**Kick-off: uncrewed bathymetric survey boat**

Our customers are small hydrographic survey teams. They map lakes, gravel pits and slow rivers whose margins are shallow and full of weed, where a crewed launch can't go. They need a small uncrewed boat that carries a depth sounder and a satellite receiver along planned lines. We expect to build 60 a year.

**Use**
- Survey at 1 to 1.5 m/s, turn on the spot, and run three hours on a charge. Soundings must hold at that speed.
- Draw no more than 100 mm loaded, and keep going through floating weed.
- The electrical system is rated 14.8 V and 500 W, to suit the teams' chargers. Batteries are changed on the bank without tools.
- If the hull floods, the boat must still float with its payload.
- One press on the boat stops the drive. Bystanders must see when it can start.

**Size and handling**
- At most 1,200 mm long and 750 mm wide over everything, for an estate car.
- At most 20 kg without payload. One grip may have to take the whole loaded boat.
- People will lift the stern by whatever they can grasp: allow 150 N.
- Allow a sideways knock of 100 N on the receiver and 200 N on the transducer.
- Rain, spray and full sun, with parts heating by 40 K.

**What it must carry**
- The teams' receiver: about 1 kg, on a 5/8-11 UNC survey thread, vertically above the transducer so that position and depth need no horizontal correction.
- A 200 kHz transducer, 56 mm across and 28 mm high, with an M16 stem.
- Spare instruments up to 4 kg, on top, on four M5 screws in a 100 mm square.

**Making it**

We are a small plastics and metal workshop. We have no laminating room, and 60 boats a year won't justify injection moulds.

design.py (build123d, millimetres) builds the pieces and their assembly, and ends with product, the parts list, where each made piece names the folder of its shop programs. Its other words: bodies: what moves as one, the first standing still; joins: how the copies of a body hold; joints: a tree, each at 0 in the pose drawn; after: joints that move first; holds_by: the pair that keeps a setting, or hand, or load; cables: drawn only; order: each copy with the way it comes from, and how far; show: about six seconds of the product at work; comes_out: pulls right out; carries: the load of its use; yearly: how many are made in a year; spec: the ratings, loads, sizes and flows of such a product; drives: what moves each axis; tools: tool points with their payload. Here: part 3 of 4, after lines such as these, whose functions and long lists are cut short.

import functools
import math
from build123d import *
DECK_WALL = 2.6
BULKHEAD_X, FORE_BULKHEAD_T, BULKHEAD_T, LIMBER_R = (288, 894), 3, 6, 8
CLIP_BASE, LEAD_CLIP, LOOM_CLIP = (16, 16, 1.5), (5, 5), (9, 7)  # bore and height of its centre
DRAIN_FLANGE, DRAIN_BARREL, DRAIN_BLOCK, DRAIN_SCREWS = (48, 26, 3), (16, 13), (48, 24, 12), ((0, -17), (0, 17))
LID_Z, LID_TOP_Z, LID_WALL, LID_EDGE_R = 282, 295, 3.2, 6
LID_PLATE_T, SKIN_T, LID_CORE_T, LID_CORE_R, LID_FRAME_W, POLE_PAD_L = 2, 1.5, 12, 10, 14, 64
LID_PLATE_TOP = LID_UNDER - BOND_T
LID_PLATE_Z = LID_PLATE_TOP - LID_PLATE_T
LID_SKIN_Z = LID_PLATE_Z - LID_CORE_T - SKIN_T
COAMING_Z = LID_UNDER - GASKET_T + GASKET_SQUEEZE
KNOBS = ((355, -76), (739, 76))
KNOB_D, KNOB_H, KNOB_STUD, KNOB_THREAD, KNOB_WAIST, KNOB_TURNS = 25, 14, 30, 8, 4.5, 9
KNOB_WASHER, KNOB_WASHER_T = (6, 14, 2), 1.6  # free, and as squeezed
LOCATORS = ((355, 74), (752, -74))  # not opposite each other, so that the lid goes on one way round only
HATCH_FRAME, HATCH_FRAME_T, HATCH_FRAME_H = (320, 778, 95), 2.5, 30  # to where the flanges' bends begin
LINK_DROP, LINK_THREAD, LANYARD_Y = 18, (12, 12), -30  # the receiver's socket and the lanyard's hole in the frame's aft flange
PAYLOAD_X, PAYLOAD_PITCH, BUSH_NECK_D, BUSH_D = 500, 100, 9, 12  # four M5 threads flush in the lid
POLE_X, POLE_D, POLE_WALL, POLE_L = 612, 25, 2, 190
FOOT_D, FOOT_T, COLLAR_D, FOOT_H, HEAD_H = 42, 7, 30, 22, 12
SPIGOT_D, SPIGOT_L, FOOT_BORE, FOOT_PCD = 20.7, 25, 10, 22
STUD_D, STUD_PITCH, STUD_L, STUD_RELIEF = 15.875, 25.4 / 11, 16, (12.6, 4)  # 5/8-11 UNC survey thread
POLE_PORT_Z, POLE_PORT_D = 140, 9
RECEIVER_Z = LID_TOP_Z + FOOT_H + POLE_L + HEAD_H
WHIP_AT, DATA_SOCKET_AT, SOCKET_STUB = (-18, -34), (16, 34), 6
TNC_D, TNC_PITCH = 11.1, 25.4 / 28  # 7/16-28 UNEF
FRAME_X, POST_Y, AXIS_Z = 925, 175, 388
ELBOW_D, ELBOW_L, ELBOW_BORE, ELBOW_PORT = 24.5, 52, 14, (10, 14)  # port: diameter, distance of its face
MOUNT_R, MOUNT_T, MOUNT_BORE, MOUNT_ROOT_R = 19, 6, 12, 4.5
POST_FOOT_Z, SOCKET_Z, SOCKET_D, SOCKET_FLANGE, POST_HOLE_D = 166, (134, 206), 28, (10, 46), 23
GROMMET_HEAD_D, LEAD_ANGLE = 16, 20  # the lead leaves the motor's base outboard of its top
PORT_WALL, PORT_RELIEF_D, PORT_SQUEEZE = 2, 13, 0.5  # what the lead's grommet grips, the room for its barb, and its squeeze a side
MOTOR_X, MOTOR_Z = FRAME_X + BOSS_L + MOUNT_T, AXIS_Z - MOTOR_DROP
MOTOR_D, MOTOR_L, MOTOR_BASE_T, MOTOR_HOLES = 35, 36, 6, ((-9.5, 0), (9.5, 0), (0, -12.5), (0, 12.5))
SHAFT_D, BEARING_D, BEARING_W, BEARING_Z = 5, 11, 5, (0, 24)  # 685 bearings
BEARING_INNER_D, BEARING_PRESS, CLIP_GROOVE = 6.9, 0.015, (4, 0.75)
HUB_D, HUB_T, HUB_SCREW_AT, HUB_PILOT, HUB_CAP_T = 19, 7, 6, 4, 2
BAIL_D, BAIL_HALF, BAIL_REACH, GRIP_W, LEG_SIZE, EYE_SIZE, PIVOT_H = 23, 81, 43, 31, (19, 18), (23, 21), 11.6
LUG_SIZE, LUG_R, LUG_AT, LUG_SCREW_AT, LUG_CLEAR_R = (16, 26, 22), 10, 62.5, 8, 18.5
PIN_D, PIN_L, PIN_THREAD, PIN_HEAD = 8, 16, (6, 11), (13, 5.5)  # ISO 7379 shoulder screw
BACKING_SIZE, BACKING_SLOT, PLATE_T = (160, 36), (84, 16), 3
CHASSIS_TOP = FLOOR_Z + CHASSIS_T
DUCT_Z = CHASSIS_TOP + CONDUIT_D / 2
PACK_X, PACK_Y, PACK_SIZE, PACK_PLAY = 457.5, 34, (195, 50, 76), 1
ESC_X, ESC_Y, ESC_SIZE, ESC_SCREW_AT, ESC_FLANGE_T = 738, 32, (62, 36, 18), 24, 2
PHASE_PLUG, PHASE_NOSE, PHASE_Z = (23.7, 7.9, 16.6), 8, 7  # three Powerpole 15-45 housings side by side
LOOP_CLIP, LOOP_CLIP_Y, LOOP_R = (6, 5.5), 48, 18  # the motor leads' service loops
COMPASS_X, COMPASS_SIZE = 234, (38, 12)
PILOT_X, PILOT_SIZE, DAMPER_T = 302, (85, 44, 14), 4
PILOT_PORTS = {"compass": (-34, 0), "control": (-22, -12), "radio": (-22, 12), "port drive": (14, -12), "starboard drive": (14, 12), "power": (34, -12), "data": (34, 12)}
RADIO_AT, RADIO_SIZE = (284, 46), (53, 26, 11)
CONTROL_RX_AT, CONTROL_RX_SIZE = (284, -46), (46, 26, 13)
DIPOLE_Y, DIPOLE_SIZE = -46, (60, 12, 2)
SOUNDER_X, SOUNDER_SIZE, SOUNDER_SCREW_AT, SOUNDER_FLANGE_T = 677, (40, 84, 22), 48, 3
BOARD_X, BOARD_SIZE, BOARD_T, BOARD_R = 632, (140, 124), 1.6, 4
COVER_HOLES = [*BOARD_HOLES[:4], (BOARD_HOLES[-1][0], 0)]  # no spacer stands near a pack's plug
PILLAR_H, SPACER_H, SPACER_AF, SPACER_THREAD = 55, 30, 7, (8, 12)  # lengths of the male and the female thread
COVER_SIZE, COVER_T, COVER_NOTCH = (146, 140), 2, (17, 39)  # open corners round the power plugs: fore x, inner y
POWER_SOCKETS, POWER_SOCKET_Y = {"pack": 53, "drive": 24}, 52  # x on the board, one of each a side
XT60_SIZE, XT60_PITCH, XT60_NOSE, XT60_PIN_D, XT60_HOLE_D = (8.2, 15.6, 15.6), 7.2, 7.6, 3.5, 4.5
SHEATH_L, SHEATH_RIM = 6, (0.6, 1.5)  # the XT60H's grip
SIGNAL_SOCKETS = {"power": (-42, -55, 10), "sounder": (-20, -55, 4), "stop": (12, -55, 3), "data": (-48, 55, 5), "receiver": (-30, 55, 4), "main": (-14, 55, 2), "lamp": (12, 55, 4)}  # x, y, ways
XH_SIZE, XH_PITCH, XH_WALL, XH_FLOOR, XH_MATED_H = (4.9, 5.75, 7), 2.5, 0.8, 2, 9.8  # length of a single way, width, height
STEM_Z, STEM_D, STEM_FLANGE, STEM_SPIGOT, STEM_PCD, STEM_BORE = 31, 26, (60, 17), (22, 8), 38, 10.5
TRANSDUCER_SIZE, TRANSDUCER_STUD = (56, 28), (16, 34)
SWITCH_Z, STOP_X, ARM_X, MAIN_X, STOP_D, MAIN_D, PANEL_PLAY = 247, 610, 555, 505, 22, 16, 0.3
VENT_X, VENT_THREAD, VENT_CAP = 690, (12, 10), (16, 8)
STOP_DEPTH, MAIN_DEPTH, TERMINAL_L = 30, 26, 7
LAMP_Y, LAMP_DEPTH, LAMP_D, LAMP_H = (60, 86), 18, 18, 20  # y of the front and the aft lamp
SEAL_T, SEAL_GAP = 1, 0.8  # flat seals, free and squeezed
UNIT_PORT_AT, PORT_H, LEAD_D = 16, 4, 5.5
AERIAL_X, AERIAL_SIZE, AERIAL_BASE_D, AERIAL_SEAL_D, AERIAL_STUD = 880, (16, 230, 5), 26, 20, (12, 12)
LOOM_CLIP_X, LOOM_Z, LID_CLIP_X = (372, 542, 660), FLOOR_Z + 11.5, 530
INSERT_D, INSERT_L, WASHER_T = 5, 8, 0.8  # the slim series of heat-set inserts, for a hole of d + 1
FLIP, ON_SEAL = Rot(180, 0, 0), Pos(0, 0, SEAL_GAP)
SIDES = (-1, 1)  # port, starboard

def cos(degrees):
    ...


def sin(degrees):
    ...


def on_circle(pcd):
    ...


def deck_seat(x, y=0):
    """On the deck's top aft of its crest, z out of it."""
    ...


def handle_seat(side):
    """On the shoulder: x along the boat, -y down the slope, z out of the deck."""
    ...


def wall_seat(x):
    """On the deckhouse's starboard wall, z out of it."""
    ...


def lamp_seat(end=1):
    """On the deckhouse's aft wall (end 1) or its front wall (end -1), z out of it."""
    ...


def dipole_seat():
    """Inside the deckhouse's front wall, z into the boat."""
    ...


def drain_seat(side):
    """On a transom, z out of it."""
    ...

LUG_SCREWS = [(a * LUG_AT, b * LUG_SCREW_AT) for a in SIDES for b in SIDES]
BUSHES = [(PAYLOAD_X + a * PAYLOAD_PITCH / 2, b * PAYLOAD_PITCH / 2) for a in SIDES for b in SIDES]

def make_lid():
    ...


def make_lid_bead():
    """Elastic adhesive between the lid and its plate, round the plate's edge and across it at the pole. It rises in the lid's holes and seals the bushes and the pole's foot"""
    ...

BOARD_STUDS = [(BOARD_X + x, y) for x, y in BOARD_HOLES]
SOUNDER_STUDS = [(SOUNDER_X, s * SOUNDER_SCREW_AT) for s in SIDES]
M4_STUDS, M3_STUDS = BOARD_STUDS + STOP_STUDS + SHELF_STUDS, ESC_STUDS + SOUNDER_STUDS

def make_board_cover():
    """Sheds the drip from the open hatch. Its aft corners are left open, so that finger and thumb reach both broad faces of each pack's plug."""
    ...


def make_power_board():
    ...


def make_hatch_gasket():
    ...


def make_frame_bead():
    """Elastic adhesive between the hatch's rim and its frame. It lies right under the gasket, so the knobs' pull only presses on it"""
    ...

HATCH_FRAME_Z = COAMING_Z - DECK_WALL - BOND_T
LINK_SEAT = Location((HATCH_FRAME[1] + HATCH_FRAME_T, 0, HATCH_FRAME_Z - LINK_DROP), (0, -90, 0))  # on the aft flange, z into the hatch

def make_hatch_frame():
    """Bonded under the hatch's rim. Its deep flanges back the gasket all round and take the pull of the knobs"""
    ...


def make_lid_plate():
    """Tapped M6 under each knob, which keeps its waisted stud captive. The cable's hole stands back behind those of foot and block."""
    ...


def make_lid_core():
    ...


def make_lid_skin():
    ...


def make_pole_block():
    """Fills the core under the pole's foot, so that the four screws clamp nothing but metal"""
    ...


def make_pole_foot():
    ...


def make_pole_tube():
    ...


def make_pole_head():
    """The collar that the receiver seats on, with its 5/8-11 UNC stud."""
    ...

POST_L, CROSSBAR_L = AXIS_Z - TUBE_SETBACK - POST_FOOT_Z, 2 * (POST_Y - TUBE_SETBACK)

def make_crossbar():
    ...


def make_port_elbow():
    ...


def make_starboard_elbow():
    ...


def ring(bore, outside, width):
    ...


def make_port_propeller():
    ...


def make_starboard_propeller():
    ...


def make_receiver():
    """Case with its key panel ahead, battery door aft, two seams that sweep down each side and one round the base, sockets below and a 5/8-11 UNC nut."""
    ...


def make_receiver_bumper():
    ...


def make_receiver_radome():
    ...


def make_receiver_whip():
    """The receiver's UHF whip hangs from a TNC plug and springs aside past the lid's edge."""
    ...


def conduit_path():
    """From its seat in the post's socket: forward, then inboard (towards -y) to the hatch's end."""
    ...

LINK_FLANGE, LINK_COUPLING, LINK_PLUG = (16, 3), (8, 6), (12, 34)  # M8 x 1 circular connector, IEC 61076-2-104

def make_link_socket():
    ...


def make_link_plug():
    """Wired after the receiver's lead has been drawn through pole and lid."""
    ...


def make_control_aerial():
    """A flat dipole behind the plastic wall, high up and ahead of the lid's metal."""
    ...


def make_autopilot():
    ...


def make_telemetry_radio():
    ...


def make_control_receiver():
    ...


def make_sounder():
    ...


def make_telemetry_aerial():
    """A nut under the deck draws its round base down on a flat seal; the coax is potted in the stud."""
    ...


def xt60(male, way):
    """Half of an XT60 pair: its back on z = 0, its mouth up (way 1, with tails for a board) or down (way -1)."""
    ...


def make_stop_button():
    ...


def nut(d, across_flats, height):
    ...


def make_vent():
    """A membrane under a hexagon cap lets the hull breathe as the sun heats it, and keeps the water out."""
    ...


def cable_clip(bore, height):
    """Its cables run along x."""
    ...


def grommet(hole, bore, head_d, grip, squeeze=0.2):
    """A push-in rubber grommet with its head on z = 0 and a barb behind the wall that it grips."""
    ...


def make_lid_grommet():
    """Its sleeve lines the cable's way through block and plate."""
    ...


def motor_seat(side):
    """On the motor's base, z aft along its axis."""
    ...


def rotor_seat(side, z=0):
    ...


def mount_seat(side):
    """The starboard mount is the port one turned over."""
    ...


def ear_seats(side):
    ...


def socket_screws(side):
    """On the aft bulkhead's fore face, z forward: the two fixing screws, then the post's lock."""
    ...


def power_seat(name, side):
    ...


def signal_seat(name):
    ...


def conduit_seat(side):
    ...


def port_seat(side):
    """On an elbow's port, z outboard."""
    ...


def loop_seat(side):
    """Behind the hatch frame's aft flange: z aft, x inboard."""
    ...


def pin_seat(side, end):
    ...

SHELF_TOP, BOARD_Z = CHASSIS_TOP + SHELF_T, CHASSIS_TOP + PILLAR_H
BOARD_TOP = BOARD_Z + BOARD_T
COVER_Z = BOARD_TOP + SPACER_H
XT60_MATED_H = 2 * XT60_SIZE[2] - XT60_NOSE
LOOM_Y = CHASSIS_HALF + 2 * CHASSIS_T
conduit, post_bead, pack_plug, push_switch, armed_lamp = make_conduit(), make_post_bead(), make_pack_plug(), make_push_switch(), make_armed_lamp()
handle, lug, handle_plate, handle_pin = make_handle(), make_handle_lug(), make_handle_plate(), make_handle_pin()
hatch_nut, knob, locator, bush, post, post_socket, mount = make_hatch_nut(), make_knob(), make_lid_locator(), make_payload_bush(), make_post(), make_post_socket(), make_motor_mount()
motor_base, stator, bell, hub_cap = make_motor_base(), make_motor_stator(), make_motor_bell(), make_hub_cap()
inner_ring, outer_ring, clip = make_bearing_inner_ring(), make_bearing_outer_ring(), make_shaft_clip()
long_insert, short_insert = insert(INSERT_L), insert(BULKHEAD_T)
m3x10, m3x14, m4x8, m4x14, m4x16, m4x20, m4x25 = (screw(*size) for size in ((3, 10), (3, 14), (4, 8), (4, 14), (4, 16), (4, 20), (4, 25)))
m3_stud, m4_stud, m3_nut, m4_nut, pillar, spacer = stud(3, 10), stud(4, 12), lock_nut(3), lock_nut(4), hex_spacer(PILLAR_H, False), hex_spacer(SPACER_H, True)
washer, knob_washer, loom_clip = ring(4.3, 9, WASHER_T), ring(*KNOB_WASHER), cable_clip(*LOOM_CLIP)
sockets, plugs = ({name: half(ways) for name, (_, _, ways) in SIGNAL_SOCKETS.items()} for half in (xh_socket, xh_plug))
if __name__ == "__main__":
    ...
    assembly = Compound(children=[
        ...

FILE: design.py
        Location((PILOT_X, 0, SHELF_TOP + DAMPER_T)) * make_autopilot(),  # Autopilot-1
        Location((*RADIO_AT, SHELF_TOP)) * make_telemetry_radio(),  # Telemetry radio-1
        Location((*CONTROL_RX_AT, SHELF_TOP)) * make_control_receiver(),  # Control receiver-1
        dipole_seat() * make_control_aerial(),  # Control aerial-1
        Location((SOUNDER_X, 0, CHASSIS_TOP)) * make_sounder(),  # Echo sounder-1
        *[Location((*at, CHASSIS_TOP + SOUNDER_FLANGE_T)) * m3_nut for at in SOUNDER_STUDS],  # Sounder nut
        *[Location((*at, CHASSIS_TOP)) * pillar for at in BOARD_STUDS],  # Board pillar
        Location((BOARD_X, 0, BOARD_Z)) * make_power_board(),  # Power board-1
        *[Location((*at, BOARD_TOP)) * m4x8 for at in BOARD_STUDS[4:]],  # Board screw
        *[Location((BOARD_X + x, y, BOARD_TOP)) * spacer for x, y in COVER_HOLES],  # Cover spacer
        Location((BOARD_X + COVER_HOLES[-1][0], 0, BOARD_Z)) * FLIP * m4_nut,  # Spacer nut-1
        Location((BOARD_X, 0, COVER_Z)) * make_board_cover(),  # Board cover-1
        *[Location((BOARD_X + x, y, COVER_Z + COVER_T)) * m4x8 for x, y in COVER_HOLES],  # Cover screw
        *[power_seat("pack", s) * xt60(True, 1) for s in SIDES],  # Pack header
        *[power_seat("pack", s) * Pos(0, 0, XT60_MATED_H) * pack_plug for s in SIDES],  # Pack plug
        *[power_seat("drive", s) * xt60(False, 1) for s in SIDES],  # Drive header
        *[power_seat("drive", s) * Pos(0, 0, XT60_MATED_H) * xt60(True, -1) for s in SIDES],  # Drive plug
        signal_seat("power") * sockets["power"],  # Power header-1
        signal_seat("power") * plugs["power"],  # Power plug-1
        signal_seat("sounder") * sockets["sounder"],  # Sounder header-1
        signal_seat("sounder") * plugs["sounder"],  # Sounder plug-1
        signal_seat("stop") * sockets["stop"],  # Stop header-1
        signal_seat("stop") * plugs["stop"],  # Stop plug-1
        signal_seat("data") * sockets["data"],  # Data header-1
        signal_seat("data") * plugs["data"],  # Data plug-1
        signal_seat("receiver") * sockets["receiver"],  # Receiver header-1
        signal_seat("receiver") * plugs["receiver"],  # Receiver plug-1
        signal_seat("main") * sockets["main"],  # Main header-1
        signal_seat("main") * plugs["main"],  # Main plug-1
        signal_seat("lamp") * sockets["lamp"],  # Lamp header-1
        signal_seat("lamp") * plugs["lamp"],  # Lamp plug-1

        wall_seat(STOP_X) * ring(STOP_D, 28, SEAL_T),  # Stop button seal-1
        wall_seat(STOP_X) * ON_SEAL * make_stop_button(),  # Stop button-1
        wall_seat(STOP_X) * Pos(0, 0, -DECK_WALL) * FLIP * nut(STOP_D, 26, 4),  # Stop button nut-1

        wall_seat(ARM_X) * ring(MAIN_D, 20, SEAL_T),  # Arm button seal-1
        wall_seat(ARM_X) * ON_SEAL * push_switch,  # Arm button-1
        wall_seat(ARM_X) * Pos(0, 0, -DECK_WALL) * FLIP * nut(MAIN_D, 19, 3),  # Arm button nut-1
        wall_seat(MAIN_X) * ring(MAIN_D, 20, SEAL_T),  # Main switch seal-1
        wall_seat(MAIN_X) * ON_SEAL * push_switch,  # Main switch-1
        wall_seat(MAIN_X) * Pos(0, 0, -DECK_WALL) * FLIP * nut(MAIN_D, 19, 3),  # Main switch nut-1
        wall_seat(VENT_X) * ring(VENT_THREAD[0], VENT_CAP[0], SEAL_T),  # Vent seal-1
        wall_seat(VENT_X) * ON_SEAL * make_vent(),  # Vent-1
        wall_seat(VENT_X) * Pos(0, 0, -DECK_WALL) * FLIP * nut(VENT_THREAD[0], 18, 6),  # Vent nut-1
        *[lamp_seat(e) * ring(MAIN_D, 20, SEAL_T) for e in SIDES],  # Armed lamp seal
        *[lamp_seat(e) * ON_SEAL * armed_lamp for e in SIDES],  # Armed lamp
        *[lamp_seat(e) * Pos(0, 0, -DECK_WALL) * FLIP * nut(MAIN_D, 19, 3) for e in SIDES],  # Armed lamp nut
        deck_seat(AERIAL_X) * ring(AERIAL_STUD[0], AERIAL_SEAL_D, SEAL_T),  # Aerial seal-1
        deck_seat(AERIAL_X) * make_telemetry_aerial(),  # Telemetry aerial-1
        deck_seat(AERIAL_X) * Pos(0, 0, -DECK_WALL) * FLIP * nut(AERIAL_STUD[0], 18, 6),  # Aerial nut-1
        *[handle_seat(s) * Pos(0, 0, PIVOT_H) * handle for s in SIDES],  # Handle
        *[handle_seat(s) * Location((e * LUG_AT, 0, 0), (0, 0, 90 - 90 * e)) * lug for s in SIDES for e in SIDES],  # Handle lug
        *[pin_seat(s, e) * handle_pin for s in SIDES for e in SIDES],  # Handle pin
        *[handle_seat(s) * Pos(0, 0, -DECK_WALL - PLATE_T) * handle_plate for s in SIDES],  # Handle plate
        *[handle_seat(s) * Pos(*at, -DECK_WALL - PLATE_T) * FLIP * m4x14 for s in SIDES for at in LUG_SCREWS],  # Lug screw

        Location((0, 0, COAMING_Z)) * make_hatch_gasket(),  # Hatch gasket-1
        Location((0, 0, HATCH_FRAME_Z)) * make_frame_bead(),  # Frame bead-1
        Location((0, 0, HATCH_FRAME_Z)) * make_hatch_frame(),  # Hatch frame-1
        *[loop_seat(s) * cable_clip(*LOOP_CLIP) for s in SIDES],  # Loop clip
        *[Location((*at, HATCH_FRAME_Z - HATCH_FRAME_T)) * hatch_nut for at in KNOBS],  # Hatch nut
        LINK_SEAT * make_link_socket(),  # Link socket-1
        LINK_SEAT * Pos(0, 0, -HATCH_FRAME_T) * FLIP * nut(LINK_THREAD[0], 18, 6),  # Link nut-1
        LINK_SEAT * Pos(0, 0, LINK_FLANGE[1]) * make_link_plug(),  # Link plug-1
        Location() * make_lid(),  # Lid-1
        *[Location((*at, LID_TOP_Z)) * knob_washer for at in KNOBS],  # Knob washer
        *[Location((*at, LID_TOP_Z + KNOB_WASHER_T)) * knob for at in KNOBS],  # Knob
        Location((0, 0, LID_PLATE_TOP)) * make_lid_bead(),  # Lid bead-1
        Location((0, 0, LID_PLATE_Z)) * make_lid_plate(),  # Lid plate-1
        *[Location((*at, LID_PLATE_TOP)) * FLIP * m4_stud for at in LOCATORS],  # Locator stud
        *[Location((*at, LID_PLATE_Z)) * locator for at in LOCATORS],  # Lid locator
        *[Location((*at, LID_TOP_Z)) * bush for at in BUSHES],  # Payload bush
        Location((0, 0, LID_SKIN_Z + SKIN_T)) * make_lid_core(),  # Lid core-1
        Location((POLE_X, 0, LID_SKIN_Z + SKIN_T)) * make_pole_block(),  # Pole block-1
        Location((0, 0, LID_SKIN_Z)) * make_lid_skin(),  # Lid skin-1
        Location((LID_CLIP_X, 0, LID_SKIN_Z)) * FLIP * cable_clip(*LEAD_CLIP),  # Cable clip-1
        Location((POLE_X, 0, LID_TOP_Z)) * make_pole_foot(),  # Pole foot-1
        *[Location((POLE_X + x, y, LID_SKIN_Z)) * FLIP * washer for x, y in on_circle(FOOT_PCD)],  # Pole washer
        *[Location((POLE_X + x, y, LID_SKIN_Z - WASHER_T)) * FLIP * m4x25 for x, y in on_circle(FOOT_PCD)],  # Pole screw
        Location((POLE_X, 0, LID_TOP_Z + FOOT_H)) * make_pole_tube(),  # Pole tube-1
        Location((POLE_X, POLE_D / 2, LID_TOP_Z + FOOT_H + POLE_PORT_Z), (-90, 0, 0)) * grommet(POLE_PORT_D, 4, 12, POLE_WALL),  # Pole grommet-1
        Location((POLE_X, 0, LID_SKIN_Z)) * FLIP * make_lid_grommet(),  # Lid grommet-1
        Location((POLE_X, 0, RECEIVER_Z - HEAD_H)) * make_pole_head(),  # Pole head-1
        Location((POLE_X, 0, RECEIVER_Z)) * make_receiver(),  # Receiver-1
        Location((POLE_X, 0, RECEIVER_Z)) * make_receiver_bumper(),  # Receiver bumper-1
        Location((POLE_X, 0, RECEIVER_Z)) * make_receiver_radome(),  # Receiver radome-1
        Location((POLE_X + WHIP_AT[0], WHIP_AT[1], RECEIVER_Z)) * make_receiver_whip(),  # Receiver whip-1

        *[Location((FRAME_X, s * POST_Y, 0)) * post_socket for s in SIDES],  # Post socket
        *[at * Pos(0, 0, -BULKHEAD_T) * long_insert for s in SIDES for at in socket_screws(s)],  # Socket insert
        *[at * washer for s in SIDES for at in socket_screws(s)],  # Socket washer
        *[at * Pos(0, 0, WASHER_T) * m4x14 for s in SIDES for at in socket_screws(s)[:2]],  # Socket screw
        *[socket_screws(s)[2] * Pos(0, 0, WASHER_T) * m4x25 for s in SIDES],  # Post lock screw
        *[Location((FRAME_X, s * POST_Y, POST_FOOT_Z)) * post for s in SIDES],  # Post
        *[Location((FRAME_X, s * POST_Y, SOCKET_Z[1])) * post_bead for s in SIDES],  # Post bead
        *[conduit_seat(s) * conduit for s in SIDES],  # Conduit
        Location((FRAME_X, CROSSBAR_L / 2, AXIS_Z), (90, 0, 0)) * make_crossbar(),  # Crossbar-1
        Location((FRAME_X, -POST_Y, AXIS_Z)) * make_port_elbow(),  # Port elbow-1
        Location((FRAME_X, POST_Y, AXIS_Z)) * make_starboard_elbow(),  # Starboard elbow-1
        *[port_seat(s) * grommet(ELBOW_PORT[0], LEAD_D, GROMMET_HEAD_D, PORT_WALL, PORT_SQUEEZE) for s in SIDES],  # Elbow grommet
        *[at * Pos(0, 0, -MOUNT_T) * long_insert for s in SIDES for at in ear_seats(s)],  # Elbow insert
        *[mount_seat(s) * mount for s in SIDES],  # Motor mount
        *[at * m4x20 for s in SIDES for at in ear_seats(s)],  # Mount screw

        *[motor_seat(s) * motor_base for s in SIDES],  # Motor base
        *[motor_seat(s) * stator for s in SIDES],  # Motor stator
        *[motor_seat(s) * Pos(*at, -MOUNT_T) * FLIP * m3x10 for s in SIDES for at in MOTOR_HOLES],  # Motor screw
        *[motor_seat(s) * Pos(0, 0, z) * outer_ring for s in SIDES for z in BEARING_Z],  # Bearing outer ring
        *[rotor_seat(s, z) * inner_ring for s in SIDES for z in BEARING_Z],  # Bearing inner ring
        *[rotor_seat(s) * bell for s in SIDES],  # Motor bell
        *[rotor_seat(s, -CLIP_GROOVE[1]) * clip for s in SIDES],  # Shaft clip
        rotor_seat(-1, MOTOR_L) * make_port_propeller(),  # Port propeller-1
        rotor_seat(1, MOTOR_L) * make_starboard_propeller(),  # Starboard propeller-1
        *[rotor_seat(s, MOTOR_L + HUB_T) * hub_cap for s in SIDES],  # Hub cap
        *[rotor_seat(s, MOTOR_L + HUB_T + HUB_CAP_T) * Pos(0, e * HUB_SCREW_AT) * m3x14 for s in SIDES for e in SIDES],  # Propeller screw
    ])


# ================================================================ product
def copies(name, count, first=1):
    return [f"{name}-{k}" for k in range(first, first + count)]


def of_side(name, count, k):
    """The count copies of a piece on the port (k = 1) or starboard (k = 2) side."""
    return copies(name, count, count * (k - 1) + 1)


def put(names, way=None, travel=30, **more):
    return {"put": [names] if isinstance(names, str) else names, **({"from": way, "travel": travel} if way else {}), **more}


def group(name, *steps):
    return {"group": name, "steps": list(steps)}


def point(place):
    return [round(v, 3) for v in place.position]


def way_of(place, axis=(0, 0, 1)):
    return [round(v, 5) for v in (place * Pos(*axis)).position - place.position]


def thread(male, d, pitch, start, end, at=(0, 0)):
    return {"male": male, "d": d, "pitch": pitch, "from": [*at, start], "to": [*at, end]}


def made(name, material, finish, **more):
    return {name: {"folder": name.lower().replace(" ", "_"), "material": material, "finish": finish, **more}}


def bought(name, sold_as, finish, material, grams, **more):
    return {name: {"bought": sold_as, "finish": finish, "material": material, "grams": grams, **more}}


def stainless(sold_as, *names):
    return {name: {"bought": sold_as, "material": "stainless steel 316", "finish": "stainless steel"} for name in names}


def rubber(sold_as, grams, *names):
    return {name: {"bought": sold_as, "material": "rubber EPDM", "finish": "black rubber", "grams": grams} for name in names}


def cable(d, finish, start, *points, end):
    """A run through points (x, y, z) or (x, y, z, direction); start and end are the directions in which it leaves and arrives."""
    through = []
    for k, p in enumerate(points):
        body = next((v for v in p if isinstance(v, str)), "hull")
        way = start if k == 0 else end if k == len(points) - 1 else next((v for v in p if isinstance(v, list)), None)
        way = Vector(way) if way else (Vector(points[k + 1][:3]) - Vector(p[:3])).normalized() + (Vector(p[:3]) - Vector(points[k - 1][:3])).normalized()
        through.append([body, [round(v, 2) for v in p[:3]], [round(v, 3) for v in way.normalized()]])
    return {"d": d, "finish": finish, "through": through}


UP, DOWN, AFT, FORE = [0, 0, 1], [0, 0, -1], [1, 0, 0], [-1, 0, 0]
SIDE_NAMES = ((1, -1, "port"), (2, 1, "starboard"))
ORANGE, YELLOW, BLACK, BLACK_METAL, ALUMINIUM = "#f26a0c plastic", "#f0c419 plastic", "black plastic", "black anodised", "aluminium"
HEADERS = [*copies("Pack header", 2), *copies("Drive header", 2), *(f"{name.title()} header-1" for name in SIGNAL_SOCKETS)]
PLUGS = [header.replace("header", "plug") for header in HEADERS]
LID_LAYERS = ["Lid plate-1", "Lid core-1", "Lid skin-1"]
STUDS = [*copies("Chassis stud", len(M4_STUDS)), *copies("Unit stud", len(M3_STUDS))]
WALL_FITTINGS = ("Stop button", "Arm button", "Main switch", "Vent")
MOTOR = "brushless outrunner motor 3536, 520 rpm/V, 14.8 V 300 W, with 0.9 m sheathed lead"
BEARING = "sealed ball bearing 685-2RS, 5 x 11 x 5"
GNSS = "RTK GNSS survey receiver with UHF radio, 12 V 4 W"


def pilot_port(name):
    x, y = PILOT_PORTS[name]
    return PILOT_X + x, y, SHELF_TOP + DAMPER_T + PILOT_SIZE[2] + PORT_H


def signal_socket(name):
    return point(signal_seat(name) * Pos(0, 0, XH_MATED_H))


def along(place, *at):
    """A point of a run, in the coordinates of a place."""
    return point(place * Pos(*at))


def loom(s, lane, clips):
    """Through one side's clips, each lead in a lane of its own."""
    y, z = {"signal": (0, 2.2), "throttle": (-1.7, -1.7), "coax": (1.5, -1.7), "lamp": (2.9, 0.5)}[lane]
    return [(x + e * CLIP_BASE[0] / 2, s * (LOOM_Y + LOOM_CLIP[1] + y), LOOM_Z + z, AFT) for x in clips for e in SIDES]


def onto_board(name):
    """Up the board's side, in under its cover and down into a signal plug."""
    x, y, z = signal_socket(name)
    s = math.copysign(1, y)
    return [(x, y + 26 * s, z, UP), (x, y + 13 * s, z + 13, [0, -s, 0]), (x, y, z)]


def drive_cables(s, name):
    """One side's pack leads, controller leads, throttle lead and motor lead."""
    runs, esc_y, plug_z = [], s * ESC_Y, BOARD_TOP + XT60_MATED_H
    pack_end, esc_fore, esc_top = PACK_X + PACK_SIZE[0] / 2, ESC_X - ESC_SIZE[0] / 2, CHASSIS_TOP + ESC_SIZE[2]
    pack_x, drive_x = (BOARD_X + POWER_SOCKETS[k] for k in ("pack", "drive"))
    for pole, colour in ((-1, "red rubber"), (1, "black rubber")):
        plug_y, o = s * (POWER_SOCKET_Y + pole * XT60_PITCH / 2), 3 * pole
        runs.append(cable(4, colour, UP, (pack_end - 12, s * (PACK_Y + o), CHASSIS_TOP + PACK_SIZE[2]), (pack_end + 12, s * (PACK_Y + o), 238, AFT),
                          (pack_x - 14, plug_y - s * (30 + o), 242 + o, AFT), (pack_x, plug_y - s * (16 + o), 242 + o, [0, s, 0]), (pack_x, plug_y, plug_z + SHEATH_L), end=DOWN))
        runs.append(cable(4, colour, UP, (drive_x, plug_y, plug_z), (drive_x, s * 70, plug_z + 17 - o, [0, s, 0]), (drive_x + 2, s * (88 - o), plug_z - 2, DOWN), (690, s * (84 - o), 181 - o),
                          (esc_fore + 8 - o, s * 54, esc_top + 19, [0, -s, 0]), (esc_fore + 8 - o, esc_y, esc_top), end=DOWN))
    x, y, z = pilot_port(f"{name} drive")
    runs.append(cable(2.5, "white plastic", UP, (x, y, z), (x, s * 30, z + 14, [0, s, 0]), (x + 8, s * 64, z + 2), *loom(s, "throttle", LOOM_CLIP_X), (706, s * 76, 158),
                      (esc_fore + 16, s * 58, esc_top + 12, [0, -s, 0]), (esc_fore + 16, esc_y + 12 * s, esc_top), end=DOWN))
    return [*runs, motor_lead(s)]


def motor_lead(s):
    """In one length from the controller to the motor: a service loop of 290, which hangs in a clip at the hatch's end and lets the plug come out of the hatch,
    then conduit, post and elbow, and an arch from the grommet to the motor's base."""
    post_y, duct, seat, grip = s * POST_Y, conduit_path(), conduit_seat(s), CLIP_BASE[0] / 4
    plug_x, plug_z, mouth, clip = ESC_X + ESC_SIZE[0] / 2 + PHASE_PLUG[2], CHASSIS_TOP + PHASE_Z, along(seat, *(duct @ 1 + (duct % 1) * LOOP_R)), loop_seat(s) * Pos(0, 0, LOOP_CLIP[1])
    x, y, z = point(clip)
    loop = [(plug_x + LOOP_R, s * ESC_Y, plug_z + LOOP_R, UP), (x, y - s * (grip + LOOP_R), z - LOOP_R, UP), *((x, y + s * e * grip, z, [0, s, 0]) for e in SIDES),
            (x, y + s * (grip + LOOP_R), z - LOOP_R, DOWN), (*mouth[:2], DUCT_Z + LOOP_R, DOWN)]
    through = [(*along(seat, *(duct @ u)), way_of(seat, -(duct % u))) for u in (1, 0.45, 0.35, 0.25, 0.13, 0)]
    return cable(LEAD_D, "black rubber", AFT, (plug_x, s * ESC_Y, plug_z), *loop, *through, (FRAME_X, post_y, POST_FOOT_Z, UP), (FRAME_X, post_y, AXIS_Z - 70, UP),
                 (FRAME_X, post_y + s * (ELBOW_PORT[1] - LOOP_R), AXIS_Z - LOOP_R, UP), (*point(port_seat(s)), [0, s, 0]), (*along(port_seat(s), 0, 0, 3), [0, s, 0]),
                 (FRAME_X + 11, post_y + 36 * s, AXIS_Z + 14, [0.8, 0, 1]), (FRAME_X + 25, post_y + 24 * s, AXIS_Z + 24, [0.4, -s, 0]),
                 (MOTOR_X + MOTOR_BASE_T / 2, post_y + s * MOTOR_D / 2 * sin(LEAD_ANGLE), MOTOR_Z + MOTOR_D / 2 * cos(LEAD_ANGLE)), end=[0, -s * sin(LEAD_ANGLE), -cos(LEAD_ANGLE)])


def jumper(d, finish, a, b):
    """A lead between two sockets that face up."""
    return cable(d, finish, UP, a, ((a[0] + b[0]) / 2, (a[1] + b[1]) / 2, max(a[2], b[2]) + math.dist(a[:2], b[:2]) / 2), b, end=DOWN)


def switch_cables():
    """The main switch's two leads; the stop button's two, the link from its second terminal to the arm button, and that button's return."""
    inward, outward, runs = way_of(wall_seat(0), (0, 0, -1)), way_of(wall_seat(0)), []
    main, arm, stop = ([along(wall_seat(x) * ON_SEAL, e * d / 4, 0, -depth - TERMINAL_L) for e in SIDES] for x, d, depth in ((MAIN_X, MAIN_D, MAIN_DEPTH), (ARM_X, MAIN_D, MAIN_DEPTH), (STOP_X, STOP_D, STOP_DEPTH)))
    x, y, z = signal_socket("main")
    for e, terminal in zip(SIDES, main):
        pin = x + e * XH_PITCH / 2
        runs.append(cable(1.8, "red rubber", inward, terminal, (MAIN_X + 24, 90 + e, 222, AFT), (pin - 20, 86 + e, 222, AFT), (pin, y + 10, z + 12, [0, -1, 0]), (pin, y, z), end=DOWN))
    x, y, z = signal_socket("stop")
    for e, terminal in ((-1, stop[1]), (0, stop[0]), (1, arm[0])):
        pin = x + e * XH_PITCH
        runs.append(cable(1.8, "red rubber", inward, terminal, (x - 20, 91 + 2 * e, 217, AFT), (pin, 66, 221, [0, -1, 0]), (pin, y + 16, 221, [0, -1, 0]), (pin, y, z), end=DOWN))
    return [*runs, cable(1.8, "red rubber", inward, stop[0], ((STOP_X + ARM_X) / 2, 94, 226, FORE), arm[1], end=outward)]


def lamp_cables():
    """The aft lamp's two leads, outboard of the power plugs, and the front lamp's two-core lead, through the starboard clips. All go in under the cover to one plug."""
    (x, y, z), inward, front = signal_socket("lamp"), way_of(lamp_seat(), (0, 0, -1)), lamp_seat(-1)
    fore_pins, aft_pins = x - XH_PITCH, x + XH_PITCH
    return [*(cable(1.8, colour, inward, along(lamp_seat() * ON_SEAL, -e * MAIN_D / 4, 0, -LAMP_DEPTH - TERMINAL_L), (750, 100 - e, 222, FORE), (x + 16, 100 - e, z + 8, FORE),
                    (aft_pins + e * XH_PITCH / 2, y + 29, z + 8, [0, -1, 0]), (aft_pins + e * XH_PITCH / 2, y + 8, z + 8, [0, -1, 0]), (aft_pins + e * XH_PITCH / 2, y, z), end=DOWN)
              for e, colour in ((-1, "red rubber"), (1, "black rubber"))),
            cable(2, "black rubber", way_of(front, (0, 0, -1)), along(front * ON_SEAL, 0, 0, -LAMP_DEPTH), (320, 82, 190), *loom(1, "lamp", LOOM_CLIP_X[:2]), (575, 88, 158), (x - 20, 100, z, AFT),
                  (fore_pins, y + 29, z + 8, [0, -1, 0]), (fore_pins, y + 8, z + 8, [0, -1, 0]), (fore_pins, y, z), end=DOWN)]


def sensor_cables():
    radio_z, control_z, sounder_z = SHELF_TOP + RADIO_SIZE[2] + PORT_H, SHELF_TOP + CONTROL_RX_SIZE[2] + PORT_H, CHASSIS_TOP + SOUNDER_SIZE[2] + PORT_H
    (power_x, _, pilot_z), link_z = pilot_port("power"), LINK_SEAT.position.Z
    return [
        cable(2, "black rubber", UP, (COMPASS_X + 8, 0, SHELF_TOP + COMPASS_SIZE[1]), (COMPASS_X + 21, 0, pilot_z + 12), pilot_port("compass"), end=DOWN),
        jumper(2, "black rubber", (CONTROL_RX_AT[0] - UNIT_PORT_AT, CONTROL_RX_AT[1], control_z), pilot_port("control")),
        jumper(2, "black rubber", (RADIO_AT[0] - UNIT_PORT_AT, RADIO_AT[1], radio_z), pilot_port("radio")),
        cable(1.8, "black rubber", UP, (CONTROL_RX_AT[0] + UNIT_PORT_AT, CONTROL_RX_AT[1], control_z), along(dipole_seat(), 0, 0, DIPOLE_SIZE[2]), end=way_of(dipole_seat(), (0, 0, -1))),
        *(cable(4, finish, UP, pilot_port(name), (power_x - 2, s * 32, pilot_z + 20, [0, s, 0]), (power_x + 2, s * 66, pilot_z + 6), *loom(s, "signal", LOOM_CLIP_X[:2]), *onto_board(name), end=DOWN)
          for s, name, finish in ((-1, "power", "black rubber"), (1, "data", "grey plastic"))),
        cable(4, "grey plastic", UP, (SOUNDER_X, -UNIT_PORT_AT, sounder_z), (SOUNDER_X - 18, -30, sounder_z + 20), (644, -66, sounder_z + 16), *onto_board("sounder"), end=DOWN),
        cable(6, "black rubber", UP, (POLE_X, 0, STEM_Z - SEAL_GAP + TRANSDUCER_STUD[1]), (POLE_X, 0, sounder_z, UP), ((POLE_X + SOUNDER_X) / 2, UNIT_PORT_AT / 2, sounder_z + 23), (SOUNDER_X, UNIT_PORT_AT, sounder_z), end=DOWN),
        cable(2.8, "black rubber", UP, (RADIO_AT[0] + UNIT_PORT_AT, RADIO_AT[1], radio_z), (RADIO_AT[0] + 30, 66, radio_z + 12), *loom(1, "coax", LOOM_CLIP_X), (775, 76, 150, AFT), (825, 72, 172), (845, 25, 184),
              (AERIAL_X - 14, 0, 188, AFT), along(deck_seat(AERIAL_X), 0, 0, -AERIAL_STUD[1]), end=UP),
        cable(4, "black rubber", AFT, along(LINK_SEAT, 0, 0, -LINK_THREAD[1]), (805, 0, link_z - 13, DOWN), (785, 8, 220), (745, 70, 185), (700, 84, 156),
              *((x, y, z, FORE) for x, y, z, _ in loom(1, "signal", LOOM_CLIP_X[2:])[::-1]), *onto_board("receiver"), end=DOWN),
    ]


def lid_cables():
    """The receiver's lead, from its plug in the hatch's frame and up the pole, and the shorter lanyard of steel wire, with a snap hook, that takes the lid's weight before it."""
    port_z, link_z, (screw_x, screw_y) = LID_TOP_Z + FOOT_H + POLE_PORT_Z, LINK_SEAT.position.Z, on_circle(FOOT_PCD)[3]
    return [
        cable(4, "black rubber", FORE, along(LINK_SEAT, 0, 0, LINK_FLANGE[1] + LINK_PLUG[1]), (680, 30, 256), (580, 60, 252), (440, 55, 245), (415, 20, 252),
              *((LID_CLIP_X + e, 0, LID_SKIN_Z - LEAD_CLIP[1], AFT, "lid") for e in (-6, 6)), (POLE_X - 20, 0, LID_SKIN_Z - 28, AFT, "lid"), (POLE_X, 0, LID_SKIN_Z - 8, UP, "lid"), (POLE_X, 0, port_z - 50, UP, "lid"),
              (POLE_X, -7.5, port_z - 16, UP, "lid"), (POLE_X, POLE_D / 2 - 4, port_z, [0, 1, 0], "lid"), (POLE_X, POLE_D / 2 + 4, port_z, [0, 1, 0], "lid"), (POLE_X + 4, DATA_SOCKET_AT[1] - 1, port_z + 13, "lid"),
              (POLE_X + DATA_SOCKET_AT[0], DATA_SOCKET_AT[1], RECEIVER_Z - SOCKET_STUB, "lid"), end=UP),
        cable(1.5, "stainless steel", FORE, (HATCH_FRAME[1] + 2 * HATCH_FRAME_T, LANYARD_Y, link_z), (720, -45, 254), (590, -62, 252), (570, -40, 254), (POLE_X + screw_x, screw_y, LID_SKIN_Z - WASHER_T - 4, "lid"), end=UP),
    ]


def drain_steps(k, s):
    out = way_of(drain_seat(s))
    return [group(f"drain block {k}", put(f"Drain block-{k}"), put(of_side("Drain insert", 2, k), out)), put(f"@drain block {k}", [-v for v in out]),
            put(f"Drain seal-{k}", out), put(f"Drain socket-{k}", out), put(of_side("Drain washer", 2, k), out), put(of_side("Drain screw", 2, k), out),
            put(f"Drain plug seal-{k}", out), put(f"Drain plug-{k}", out)]


def stern_steps(k):
    """One side of the aft bulkhead, on the bench."""
    washers = of_side("Socket washer", 3, k)
    return [
        group(f"socket {k}", put(f"Post socket-{k}"), put(of_side("Socket insert", 3, k), FORE)), put(f"@socket {k}", AFT), put(washers, FORE), put(of_side("Socket screw", 2, k), FORE),
        put(f"Post-{k}", UP, 60), put(f"Post lock screw-{k}", FORE), put(f"Conduit-{k}", FORE),
        put(f"Stern foam-{k}", AFT), put(f"Quarter foam-{k}", FORE, 120), put(of_side("Side foam", 2, k)[1], FORE),
    ]


def handle_steps(k, s):
    out, along = way_of(handle_seat(s)), way_of(handle_seat(s), (1, 0, 0))
    back, pins = [-v for v in out], of_side("Handle pin", 2, k)
    return [put(of_side("Handle lug", 2, k), out), put(f"Handle plate-{k}", back), put(of_side("Lug screw", 4, k), back), put(f"Handle-{k}", out, 50), put(pins[0], [-v for v in along], 40), put(pins[1], along, 40)]


def drive_steps(k, s, name):
    """The motor is bought assembled, with its bearings; its steps are those of its own maker"""
    fore_bearing, aft_bearing = map(list, zip(of_side("Bearing outer ring", 2, k), of_side("Bearing inner ring", 2, k)))
    return [
        # While the shaft goes in, a hollow anvil reaches up the open bearing tube and backs the aft bearing's inner ring.
        # The fore bearing follows under a sleeve that bears on both its rings, with base and bell each backed, so that no force passes through the balls.
        group(f"motor {k}", put(f"Motor base-{k}"), put(f"Motor stator-{k}", AFT), put(aft_bearing, AFT), put(f"Motor bell-{k}", AFT, 50), put(fore_bearing, FORE),
              put(f"Shaft clip-{k}", way_of(rotor_seat(s), (-1, 0, 0)), 25)),
        group(f"drive {k}", put(f"Motor mount-{k}"), put(f"@motor {k}", AFT), put(of_side("Motor screw", 4, k), FORE)),
        put(f"@drive {k}", AFT, 80), put(of_side("Mount screw", 2, k), AFT, 60),
        put(f"{name.title()} propeller-1", AFT), put(f"Hub cap-{k}", AFT), put(of_side("Propeller screw", 2, k), AFT),
    ]


def down_the_hatch(names, shift, lift=15):
    """Lowered through the hatch, moved along the boat by shift and set down on its studs."""
    return put(names, path=[[0, 0, lift], [-shift, 0, 0], [0, 0, 170]])


product = {
    "name": "Twin-propeller survey airboat",
    "yearly": 60,
    "pieces": {
        **made("Hull", "ASA", BLACK), **made("Deck", "ASA", ORANGE), **made("Lid", "ASA", ORANGE),
        **made("Fore bulkhead", "ABS", "light grey plastic"), **made("Aft bulkhead", "ABS", "light grey plastic"), **made("Drain block", "ABS", "light grey plastic"),
        **{name: entry for place in ("Bow", "Side", "Quarter", "Stern") for name, entry in made(f"{place} foam", "foam", "#8fb8de plastic").items()},
        **made("Chassis", "aluminium 5052-H32", ALUMINIUM), **made("Pack stop", "ASA", BLACK), **made("Control tray", "ABS", "light grey plastic"), **made("Damping pad", "foam", "black rubber"),
        **made("Power board", "FR4", "green plastic"), **made("Board cover", "PC", "clear"),
        **made("Transducer stem", "acetal (POM)", BLACK), **made("Stem plate", "aluminium 5052-H32", ALUMINIUM), **made("Fairing", "ASA", BLACK),
        **made("Handle", "PA12", BLACK), **made("Handle lug", "aluminium 6061-T6", BLACK_METAL), **made("Handle plate", "aluminium 5052-H32", ALUMINIUM),
        **made("Hatch gasket", "foam", "black rubber"), **made("Hatch frame", "aluminium 5052-H32", ALUMINIUM), **made("Hatch nut", "stainless steel 303", "stainless steel"),
        **made("Lid plate", "aluminium 5052-H32", ALUMINIUM), **made("Lid core", "plywood", "plywood"), **made("Lid skin", "aluminium 5052-H32", ALUMINIUM),
        **made("Lid locator", "acetal (POM)", BLACK), **made("Payload bush", "stainless steel 303", "stainless steel"),
        **made("Pole block", "aluminium 6061-T6", ALUMINIUM), **made("Pole foot", "aluminium 6061-T6", BLACK_METAL), **made("Pole tube", "aluminium 6063-T6", BLACK_METAL),
        **made("Pole head", "aluminium 6061-T6", BLACK_METAL, threads=[thread(True, STUD_D, STUD_PITCH, HEAD_H + STUD_RELIEF[1], HEAD_H + STUD_L)]),
        **made("Post socket", "ASA", BLACK), **made("Post", "aluminium 6063-T6", ALUMINIUM), **made("Crossbar", "aluminium 6063-T6", ALUMINIUM),
        **made("Port elbow", "PA12", "white plastic"), **made("Starboard elbow", "PA12", "white plastic"), **made("Motor mount", "aluminium 6061-T6", BLACK_METAL),

        **bought("Motor base", MOTOR, BLACK_METAL, "aluminium", 16, threads=[thread(False, 3, 0.5, 0, MOTOR_BASE_T, at) for at in MOTOR_HOLES]),
        **bought("Motor stator", MOTOR, "copper", "copper", 48),
        **bought("Motor bell", MOTOR, BLACK_METAL, "steel", 50, threads=[thread(False, 3, 0.5, MOTOR_L, MOTOR_L - 5, (0, s * HUB_SCREW_AT)) for s in SIDES]),
        **bought("Bearing outer ring", BEARING, "stainless steel", "stainless steel 420", 1.3), **bought("Bearing inner ring", BEARING, "stainless steel", "stainless steel 420", 0.6),
        **stainless("DIN6799 4", "Shaft clip"),
        **bought("Port propeller", "glass-filled nylon air propeller 12 x 4.5, left hand", BLACK, "PA6-GF30", 16),
        **bought("Starboard propeller", "glass-filled nylon air propeller 12 x 4.5, right hand", BLACK, "PA6-GF30", 16),
        **bought("Hub cap", "propeller clamping plate 4 mm, 2 x M3 at 12", BLACK_METAL, "aluminium", 1.5),
        **bought("Speed controller", "potted reversible brushless speed controller 14.8 V 40 A with Powerpole outlet", "#b02020 paint", "aluminium", 85),
        **bought("Controller plug", "Powerpole PP30 connector, 3-pole, snap-in crimp contacts, 30 A", "red plastic", "PC", 8),
        **bought("Elbow grommet", "push-in sealing cable grommet 10, grip 2, for a cable of 5 to 6, IP67", "#2f7d62 plastic", "rubber EPDM", 0.8),
        **bought("Conduit", "flexible nylon conduit 13 x 10", BLACK, "PA6", 8),
        **{name: entry for place, grams in (("Seam", 187), ("Post", 3), ("Frame", 29), ("Lid", 63))
           for name, entry in bought(f"{place} bead", "marine polyurethane adhesive sealant", "black rubber", "rubber", grams).items()},
        **bought("Battery", "lithium-ion battery pack 4S 14.8 V 16 Ah in a hard case, with protection board and thermistor", "#2050a0 plastic", "ABS", 1600),
        **bought("Battery strap", "hook-and-loop strap 20 x 400", "black fabric", "fabric", 6, flexible=True),
        **bought("Autopilot", "autopilot with inertial unit 5 V 2.5 W", "dark grey plastic", "ABS", 60),
        **bought("Compass", "magnetometer module 5 V 0.1 W", BLACK, "ABS", 15),
        **bought("Telemetry radio", "telemetry radio 915 MHz 5 V 1 W", "#3060b0 plastic", "ABS", 24),
        **bought("Control receiver", "remote-control receiver 2.4 GHz 5 V 0.3 W", BLACK, "ABS", 15),
        **bought("Telemetry aerial", "stud-mounted blade aerial 915 MHz, M12 x 1, IP67", BLACK, "ABS", 35, threads=[thread(True, AERIAL_STUD[0], 1, 0, -AERIAL_STUD[1])]),
        **bought("Control aerial", "adhesive dipole aerial 2.4 GHz", BLACK, "ABS", 3),
        **bought("Echo sounder", "single-beam echo sounder module 200 kHz, 0.4 to 100 m, 12 V 3 W", "grey paint", "aluminium", 180),
        **bought("Transducer", "sonar transducer 200 kHz, 9 degree beam, M16 stem", BLACK, "TPU", 320, threads=[thread(True, TRANSDUCER_STUD[0], 2, 0, TRANSDUCER_STUD[1])]),

        **bought("Receiver", GNSS, "#6e6c6c paint", "aluminium", 880, threads=[thread(False, STUD_D, STUD_PITCH, 0, STUD_L + 3), thread(True, TNC_D, TNC_PITCH, 0, -SOCKET_STUB, WHIP_AT)]),
        **bought("Receiver bumper", GNSS, "#3a3d42 plastic", "TPU", 30), **bought("Receiver radome", GNSS, "#f4f0e4 plastic", "PC", 140),
        **bought("Receiver whip", "flexible UHF whip aerial with TNC plug", "black rubber", "TPU", 25, threads=[thread(False, TNC_D, TNC_PITCH, 0, -SOCKET_STUB)]),
        **bought("Stop button", "emergency stop switch 22 mm, latching, IP67, 24 V 3 A", "red plastic", "PA6", 45, threads=[thread(True, STOP_D, 1, 0, -15)]),
        **bought("Stop button nut", "panel nut M22 x 1", BLACK, "PA6", 2, threads=[thread(False, STOP_D, 1, 0, 4)]),
        **bought("Main switch", "latching push switch 16 mm, IP67, 24 V 3 A", "stainless steel", "stainless steel 316", 20, threads=[thread(True, MAIN_D, 1, 0, -15)]),
        **bought("Arm button", "momentary push switch 16 mm, IP67, 24 V 3 A", "stainless steel", "stainless steel 316", 20, threads=[thread(True, MAIN_D, 1, 0, -15)]),
        **bought("Armed lamp", "flashing LED panel lamp 16 mm, red dome, daylight-bright, IP67, 12 V 0.5 W", "red plastic", "PC", 10, threads=[thread(True, MAIN_D, 1, 0, -15)]),
        **{name: entry for fitting in ("Main switch", "Arm button", "Armed lamp")
           for name, entry in bought(f"{fitting} nut", "panel nut M16 x 1", "stainless steel", "stainless steel 316", 3, threads=[thread(False, MAIN_D, 1, 0, 3)]).items()},
        **bought("Link socket", "panel connector M8, 4-pole, IP67, 4 A", "stainless steel", "brass", 12,
                 threads=[thread(True, LINK_THREAD[0], 1, 0, -LINK_THREAD[1]), thread(True, LINK_COUPLING[0], 1, LINK_FLANGE[1], LINK_FLANGE[1] + LINK_COUPLING[1])]),
        **bought("Link plug", "field-wired connector M8, 4-pole, IP67, 4 A", BLACK, "PA6", 9, threads=[thread(False, LINK_COUPLING[0], 1, 0, LINK_COUPLING[1] + 1)]),
        **bought("Knob", "captive star knob DIN 6336 25, stainless stud M6 x 30", BLACK, "PA6-GF30", 12, threads=[thread(True, 6, 1, KNOB_THREAD - KNOB_STUD, -KNOB_STUD)]),
        **bought("Board pillar", "hexagon spacer M4 x 55, female both ends", ALUMINIUM, "aluminium", 5.5,
                 threads=[thread(False, 4, 0.7, 0, SPACER_THREAD[1]), thread(False, 4, 0.7, PILLAR_H, PILLAR_H - SPACER_THREAD[1])]),
        **bought("Cover spacer", "hexagon spacer M4 x 30, male and female", ALUMINIUM, "aluminium", 3.3,
                 threads=[thread(True, 4, 0.7, 0, -SPACER_THREAD[0]), thread(False, 4, 0.7, SPACER_H, SPACER_H - SPACER_THREAD[1])]),
        **bought("Handle pin", "shoulder screw ISO 7379 8 x 16, M6", "stainless steel", "stainless steel 316", 14, threads=[thread(True, PIN_THREAD[0], 1, 0, -PIN_THREAD[1])]),
        **bought("Drain socket", "transom drain socket 16 with an oval two-screw flange", BLACK, "PA6-GF30", 6, threads=[thread(False, 10, 1, DRAIN_FLANGE[2], -DRAIN_BARREL[1])]),
        **bought("Drain plug", "transom drain plug M10 x 1", BLACK, "PA6", 2, threads=[thread(True, 10, 1, 0, -10)]),
        **bought("Vent", "pressure-equalising vent M12 x 1.5, IP68", BLACK, "PA6", 3, threads=[thread(True, VENT_THREAD[0], 1.5, 0, -VENT_THREAD[1])]),
        **bought("Cable clip", "self-adhesive cable clip 5", "white plastic", "PA6", 0.7), **bought("Loom clip", "self-adhesive cable clip 9", "white plastic", "PA6", 1),
        **bought("Loop clip", "self-adhesive cable clip 6, reopenable", "white plastic", "PA6", 0.8),
        # Each lead is sealed in its grommet with silicone, which isn't drawn
        **rubber("push-in cable grommet 9, grip 2", 0.5, "Pole grommet"), **rubber("sleeved cable grommet 9, grip 1.5", 1, "Lid grommet"), **rubber("sealing washer 6 x 14 x 2", 0.3, "Knob washer"),
        **rubber("flat seal for the drain's flange, 48 x 26 x 1", 1, "Drain seal"), **rubber("flat seal 12 x 20 x 1", 0.2, "Aerial seal"),
        **rubber("flat seal 16 x 24 x 1", 0.3, "Transducer seal"), **rubber("flat seal 10 x 18 x 1", 0.2, "Drain plug seal"), **rubber("flat seal 12 x 16 x 1", 0.1, "Gland seal", "Vent seal"),
        **rubber("flat seal 22 x 28 x 1", 0.3, "Stop button seal"), **rubber("flat seal 16 x 20 x 1", 0.2, "Main switch seal", "Arm button seal", "Armed lamp seal"), "Stem O-ring": {"bought": "ORING 50x2", "material": "rubber EPDM"},
        **bought("Pack header", "XT60 connector, male, for boards, 60 A", YELLOW, "PA6", 4), **bought("Pack plug", "XT60H connector with sheath, female, 60 A", YELLOW, "PA6", 5),
        **bought("Drive header", "XT60 connector, female, for boards, 60 A", YELLOW, "PA6", 4), **bought("Drive plug", "XT60 connector, male, 60 A", YELLOW, "PA6", 4),
        **{f"{name.title()} {half}": {"bought": f"JST XH connector, {ways}-way {half}, 3 A", "finish": "white plastic", "material": "PA6", "grams": 0.5}
           for name, (_, _, ways) in SIGNAL_SOCKETS.items() for half in ("header", "plug")},
        "Gland": {"bought": "GLAND M12"}, "Socket insert": {"bought": "INSERT M4x8"}, "Elbow insert": {"bought": "INSERT M4x8"}, "Drain insert": {"bought": "INSERT M4x8"}, "Web insert": {"bought": "INSERT M4x6"},
        **stainless("ISO4035 M12x1.5", "Vent nut"), **stainless("ISO4035 M12x1", "Link nut", "Aerial nut"),
        **stainless("STUD M4x12", "Chassis stud", "Locator stud"), **stainless("STUD M3x10", "Unit stud"),
        **stainless("ISO10511 M3", "Sounder nut", "Controller nut"), **stainless("ISO10511 M4", "Pack stop nut", "Control tray nut", "Spacer nut"),
        **stainless("ISO7089 M4", "Socket washer", "Pack stop washer", "Control tray washer", "Pole washer", "Drain washer"),
        # All screws have a nylon locking patch; those in the weather are set in sealing paste, which also parts stainless steel from aluminium.
        **stainless("ISO4762 M3x10", "Motor screw"), **stainless("ISO4762 M3x14", "Propeller screw"),
        **stainless("ISO4762 M4x8", "Web screw", "Cover screw", "Board screw"), **stainless("ISO4762 M4x14", "Lug screw", "Socket screw", "Drain screw"), **stainless("ISO4762 M4x16", "Stem screw"),
        **stainless("ISO4762 M4x20", "Mount screw"), **stainless("ISO4762 M4x25", "Post lock screw", "Pole screw"),
    },
    "bodies": {
        "hull": ["Hull-1"],
        **{f"{name} rotor": [f"Motor bell-{k}", f"Shaft clip-{k}", *of_side("Bearing inner ring", 2, k), f"{name.title()} propeller-1", f"Hub cap-{k}", *of_side("Propeller screw", 2, k)] for k, _, name in SIDE_NAMES},
        **{f"{name} handle": [f"Handle-{k}"] for k, _, name in SIDE_NAMES},
        "lid": ["Lid-1", "Lid bead-1", *LID_LAYERS, *copies("Locator stud", 2), *copies("Lid locator", 2), *copies("Payload bush", 4), "Lid grommet-1", "Cable clip-1",
                "Pole block-1", "Pole foot-1", *copies("Pole washer", 4), *copies("Pole screw", 4), "Pole tube-1", "Pole grommet-1", "Pole head-1", "Receiver-1", "Receiver bumper-1", "Receiver radome-1", "Receiver whip-1"],
        "fore knob": ["Knob-1", "Knob washer-1"], "aft knob": ["Knob-2", "Knob washer-2"],  # each washer is captive on its stud, and is squeezed between knob and lid
    },
    # Bulkheads, drain blocks, fairing and tubes are bonded with methacrylate, and the lid's box (plate, core, block, bushes and skin) with epoxy. The lid's shell, the hatch's frame, the foam blocks,
    # the chassis, the lugs and their plates are bedded in elastic polyurethane. The small electronic units, the aerials' blades, the gasket and the clips have adhesive pads.
    # The lid is bonded face down on a flat table, where the bushes' ends set its bond line. The closed lid is the jig for the hatch's frame. Of the adhesive only the thick beads are drawn
    "joins": [
        *([name, shell, "glue"] for name in ("Seam bead-1", *copies("Fore bulkhead", 2), "Aft bulkhead-1") for shell in ("Hull-1", "Deck-1")),
        ["Chassis-1", "Hull-1", "glue"], ["Fairing-1", "Hull-1", "glue"],
        *([name, "Deck-1", "glue"] for name in ("Frame bead-1", *copies("Handle lug", 4), *copies("Handle plate", 2), *copies("Post bead", 2), "Hatch gasket-1", "Telemetry aerial-1", "Control aerial-1")),
        *([name, "Hatch frame-1", "glue"] for name in ("Frame bead-1", *copies("Loop clip", 2))),
        *([name, "Chassis-1", "press"] for name in STUDS), *([name, "Chassis-1", "glue"] for name in copies("Loom clip", 6)),
        *([name, other, "tie"] for name in copies("Battery strap", 2) for other in (*copies("Battery", 2), "Chassis-1")),
        *([name, "Control tray-1", "glue"] for name in ("Compass-1", "Damping pad-1", "Telemetry radio-1", "Control receiver-1")), ["Autopilot-1", "Damping pad-1", "glue"],
        *([header, "Power board-1", "solder"] for header in HEADERS), *([plug, header, "press"] for plug, header in zip(PLUGS, HEADERS)),
        ["Pole tube-1", "Pole foot-1", "glue"], ["Pole head-1", "Pole tube-1", "glue"], ["Pole grommet-1", "Pole tube-1", "press"], ["Lid grommet-1", "Lid skin-1", "press"],
        *([lower, upper, "glue"] for upper, lower in zip(LID_LAYERS, [*LID_LAYERS[1:], "Cable clip-1"])),
        *([name, sheet, "glue"] for name in (*copies("Payload bush", 4), "Pole block-1") for sheet in ("Lid plate-1", "Lid skin-1")),
        *(["Lid bead-1", name, "glue"] for name in ("Lid-1", "Lid plate-1", "Pole foot-1", *copies("Payload bush", 4))),
        *(join for k, _, name in SIDE_NAMES for join in (
            [f"Bow foam-{k}", f"Fore bulkhead-{k}", "glue"], [f"Side foam-{2 * k - 1}", f"Fore bulkhead-{k}", "glue"], [f"Side foam-{2 * k}", f"Quarter foam-{k}", "glue"],
            [f"Quarter foam-{k}", "Aft bulkhead-1", "glue"], [f"Stern foam-{k}", "Aft bulkhead-1", "glue"], [f"Web insert-{k}", "Aft bulkhead-1", "press"],
            [f"Hatch nut-{k}", "Hatch frame-1", "press"], [f"Hatch nut-{k}", "Hatch frame-1", "glue"], [f"Locator stud-{k}", "Lid plate-1", "press"],
            [f"Post-{k}", f"Post socket-{k}", "glue"], [f"Post bead-{k}", f"Post-{k}", "glue"], [f"Conduit-{k}", f"Post socket-{k}", "glue"],
            [f"{name.title()} elbow-1", f"Post-{k}", "glue"], [f"{name.title()} elbow-1", "Crossbar-1", "glue"], [f"Elbow grommet-{k}", f"{name.title()} elbow-1", "press"],
            [f"Controller plug-{k}", f"Speed controller-{k}", "press"], [f"Drain block-{k}", "Hull-1", "glue"], *([c, f"Drain block-{k}", "press"] for c in of_side("Drain insert", 2, k)),
            *([c, f"{name.title()} elbow-1", "press"] for c in of_side("Elbow insert", 2, k)), *([c, f"Post socket-{k}", "press"] for c in of_side("Socket insert", 3, k)),
            *([c, f"Motor base-{k}", "press"] for c in of_side("Bearing outer ring", 2, k)), *([c, f"Motor bell-{k}", "press"] for c in of_side("Bearing inner ring", 2, k)))),
    ],
    "joints": [
        *({"name": f"{name} propeller", "type": "hinge", "on": "hull", "moves": f"{name} rotor", "at": point(motor_seat(s)), "axis": FORE} for _, s, name in SIDE_NAMES),
        *({"name": f"{name} handle", "type": "hinge", "on": "hull", "moves": f"{name} handle", "at": point(handle_seat(s) * Pos(0, 0, PIVOT_H)), "axis": [s, 0, 0], "range": [0, 180], "holds_by": "hand"} for _, s, name in SIDE_NAMES),
        *({"name": name, "type": "screw", "on": "hull", "moves": name, "at": [*at, LID_TOP_Z], "axis": UP, "pitch": 1, "range": [0, 360 * KNOB_TURNS], "comes_out": True} for name, at in zip(("fore knob", "aft knob"), KNOBS)),
        # The lid is lifted off by hand, with its captive knobs, and is free once its locators are out of their holes
        {"name": "lid", "type": "slide", "on": "hull", "moves": "lid", "at": [POLE_X, 0, LID_TOP_Z], "axis": UP, "range": [0, 60], "comes_out": True, "holds_by": "hand", "after": {"fore knob": 360 * KNOB_TURNS, "aft knob": 360 * KNOB_TURNS}},
    ],
    # 520 rpm/V gives 0.0184 N m/A: 12 A for good, 14.7 A for minutes. With 0.19 ohm in winding, controller, leads and pack, full throttle settles at
    # 7300 rpm, 14.4 A, 240 W and 15 N on a charged pack (16.8 V), and at 6550 rpm, 11.5 A and 12 N on 14.8 V. The autopilot reads each side's amps and holds 12 A on long runs.
    # They turn against each other: ahead, the starboard one positively and the port one negatively.
    "drives": [{"joint": f"{name} propeller", "by": [f"Motor stator-{k}", f"Motor bell-{k}"], "rated": 0.22, "peak": 0.27, "speed": 7300 * 6} for k, _, name in SIDE_NAMES],
    "tools": [{"on": "Lid-1", "at": [PAYLOAD_X, 0, LID_TOP_Z], "payload_kg": 4}],  # a spare instrument is screwed to the lid's four bushes, ahead of the pole
    # Leads of several cores are drawn as one cable, and the small plugs of the bought units are left out
    # Rail      Source                                               Feeds
    # PACK 1, 2 a pack of 14.8 V 16 Ah a side, never in parallel     that side's 20 A fuse and shunt on the power board (XT60, 3.3 mm2 leads)
    # DRIVE 1,2 that side's shunt through a 30 A relay, 14.7 A       speed controller (XT60, 3.3 mm2), then its motor (30 A Powerpole, three FEP cores of 1.5 mm2 in one sheath, unbroken up the post)
    # SWITCHED  either pack, by a 3 A fuse and a diode each          through the main switch, both converters
    # 12 V      converter, 0.9 A                                     echo sounder, receiver (with RS-232, by the link plug and up the pole), relay coils and armed lamps through the stop button
    # 5 V       converter, 0.8 A                                     autopilot, and through it compass, telemetry radio and control receiver
    # The autopilot gives each controller its throttle, reads each side's volts and amps, the sounder and the receiver from the board, and calls the boat home at 14 V.
    # Pressing the arm button with the stop released arms the boat: a relay holds itself, and the two lamps on the deckhouse flash. Only the stop button and the main switch undo that.
    # While the boat is armed, the autopilot's permit powers the drives: the controllers charge through resistors, and a quarter of a second later the main relays close.
    # A stop by radio or a restart of the autopilot takes the permit away and opens these relays, but the boat stays armed, and the drives come back with the permit, from neutral throttle.
    # When the link is lost the autopilot keeps its permit and comes home. It reads the armed line, and finds a welded contact by the volts behind it.
    # The motors have no encoder or brake: their controllers read back EMF.
    "cables": [*(run for _, s, name in SIDE_NAMES for run in drive_cables(s, name)), *sensor_cables(), *switch_cables(), *lamp_cables(), *lid_cables()],
    "order": [
        put("Hull-1"), *(step for k, s, _ in SIDE_NAMES for step in drain_steps(k, s)),
        group("chassis", put("Chassis-1"), put(STUDS, DOWN), *(put(of_side("Loom clip", 3, k), [0, s, 0]) for k, s, _ in SIDE_NAMES)), put("@chassis", UP, 60), put("Stem plate-1", UP, 60),
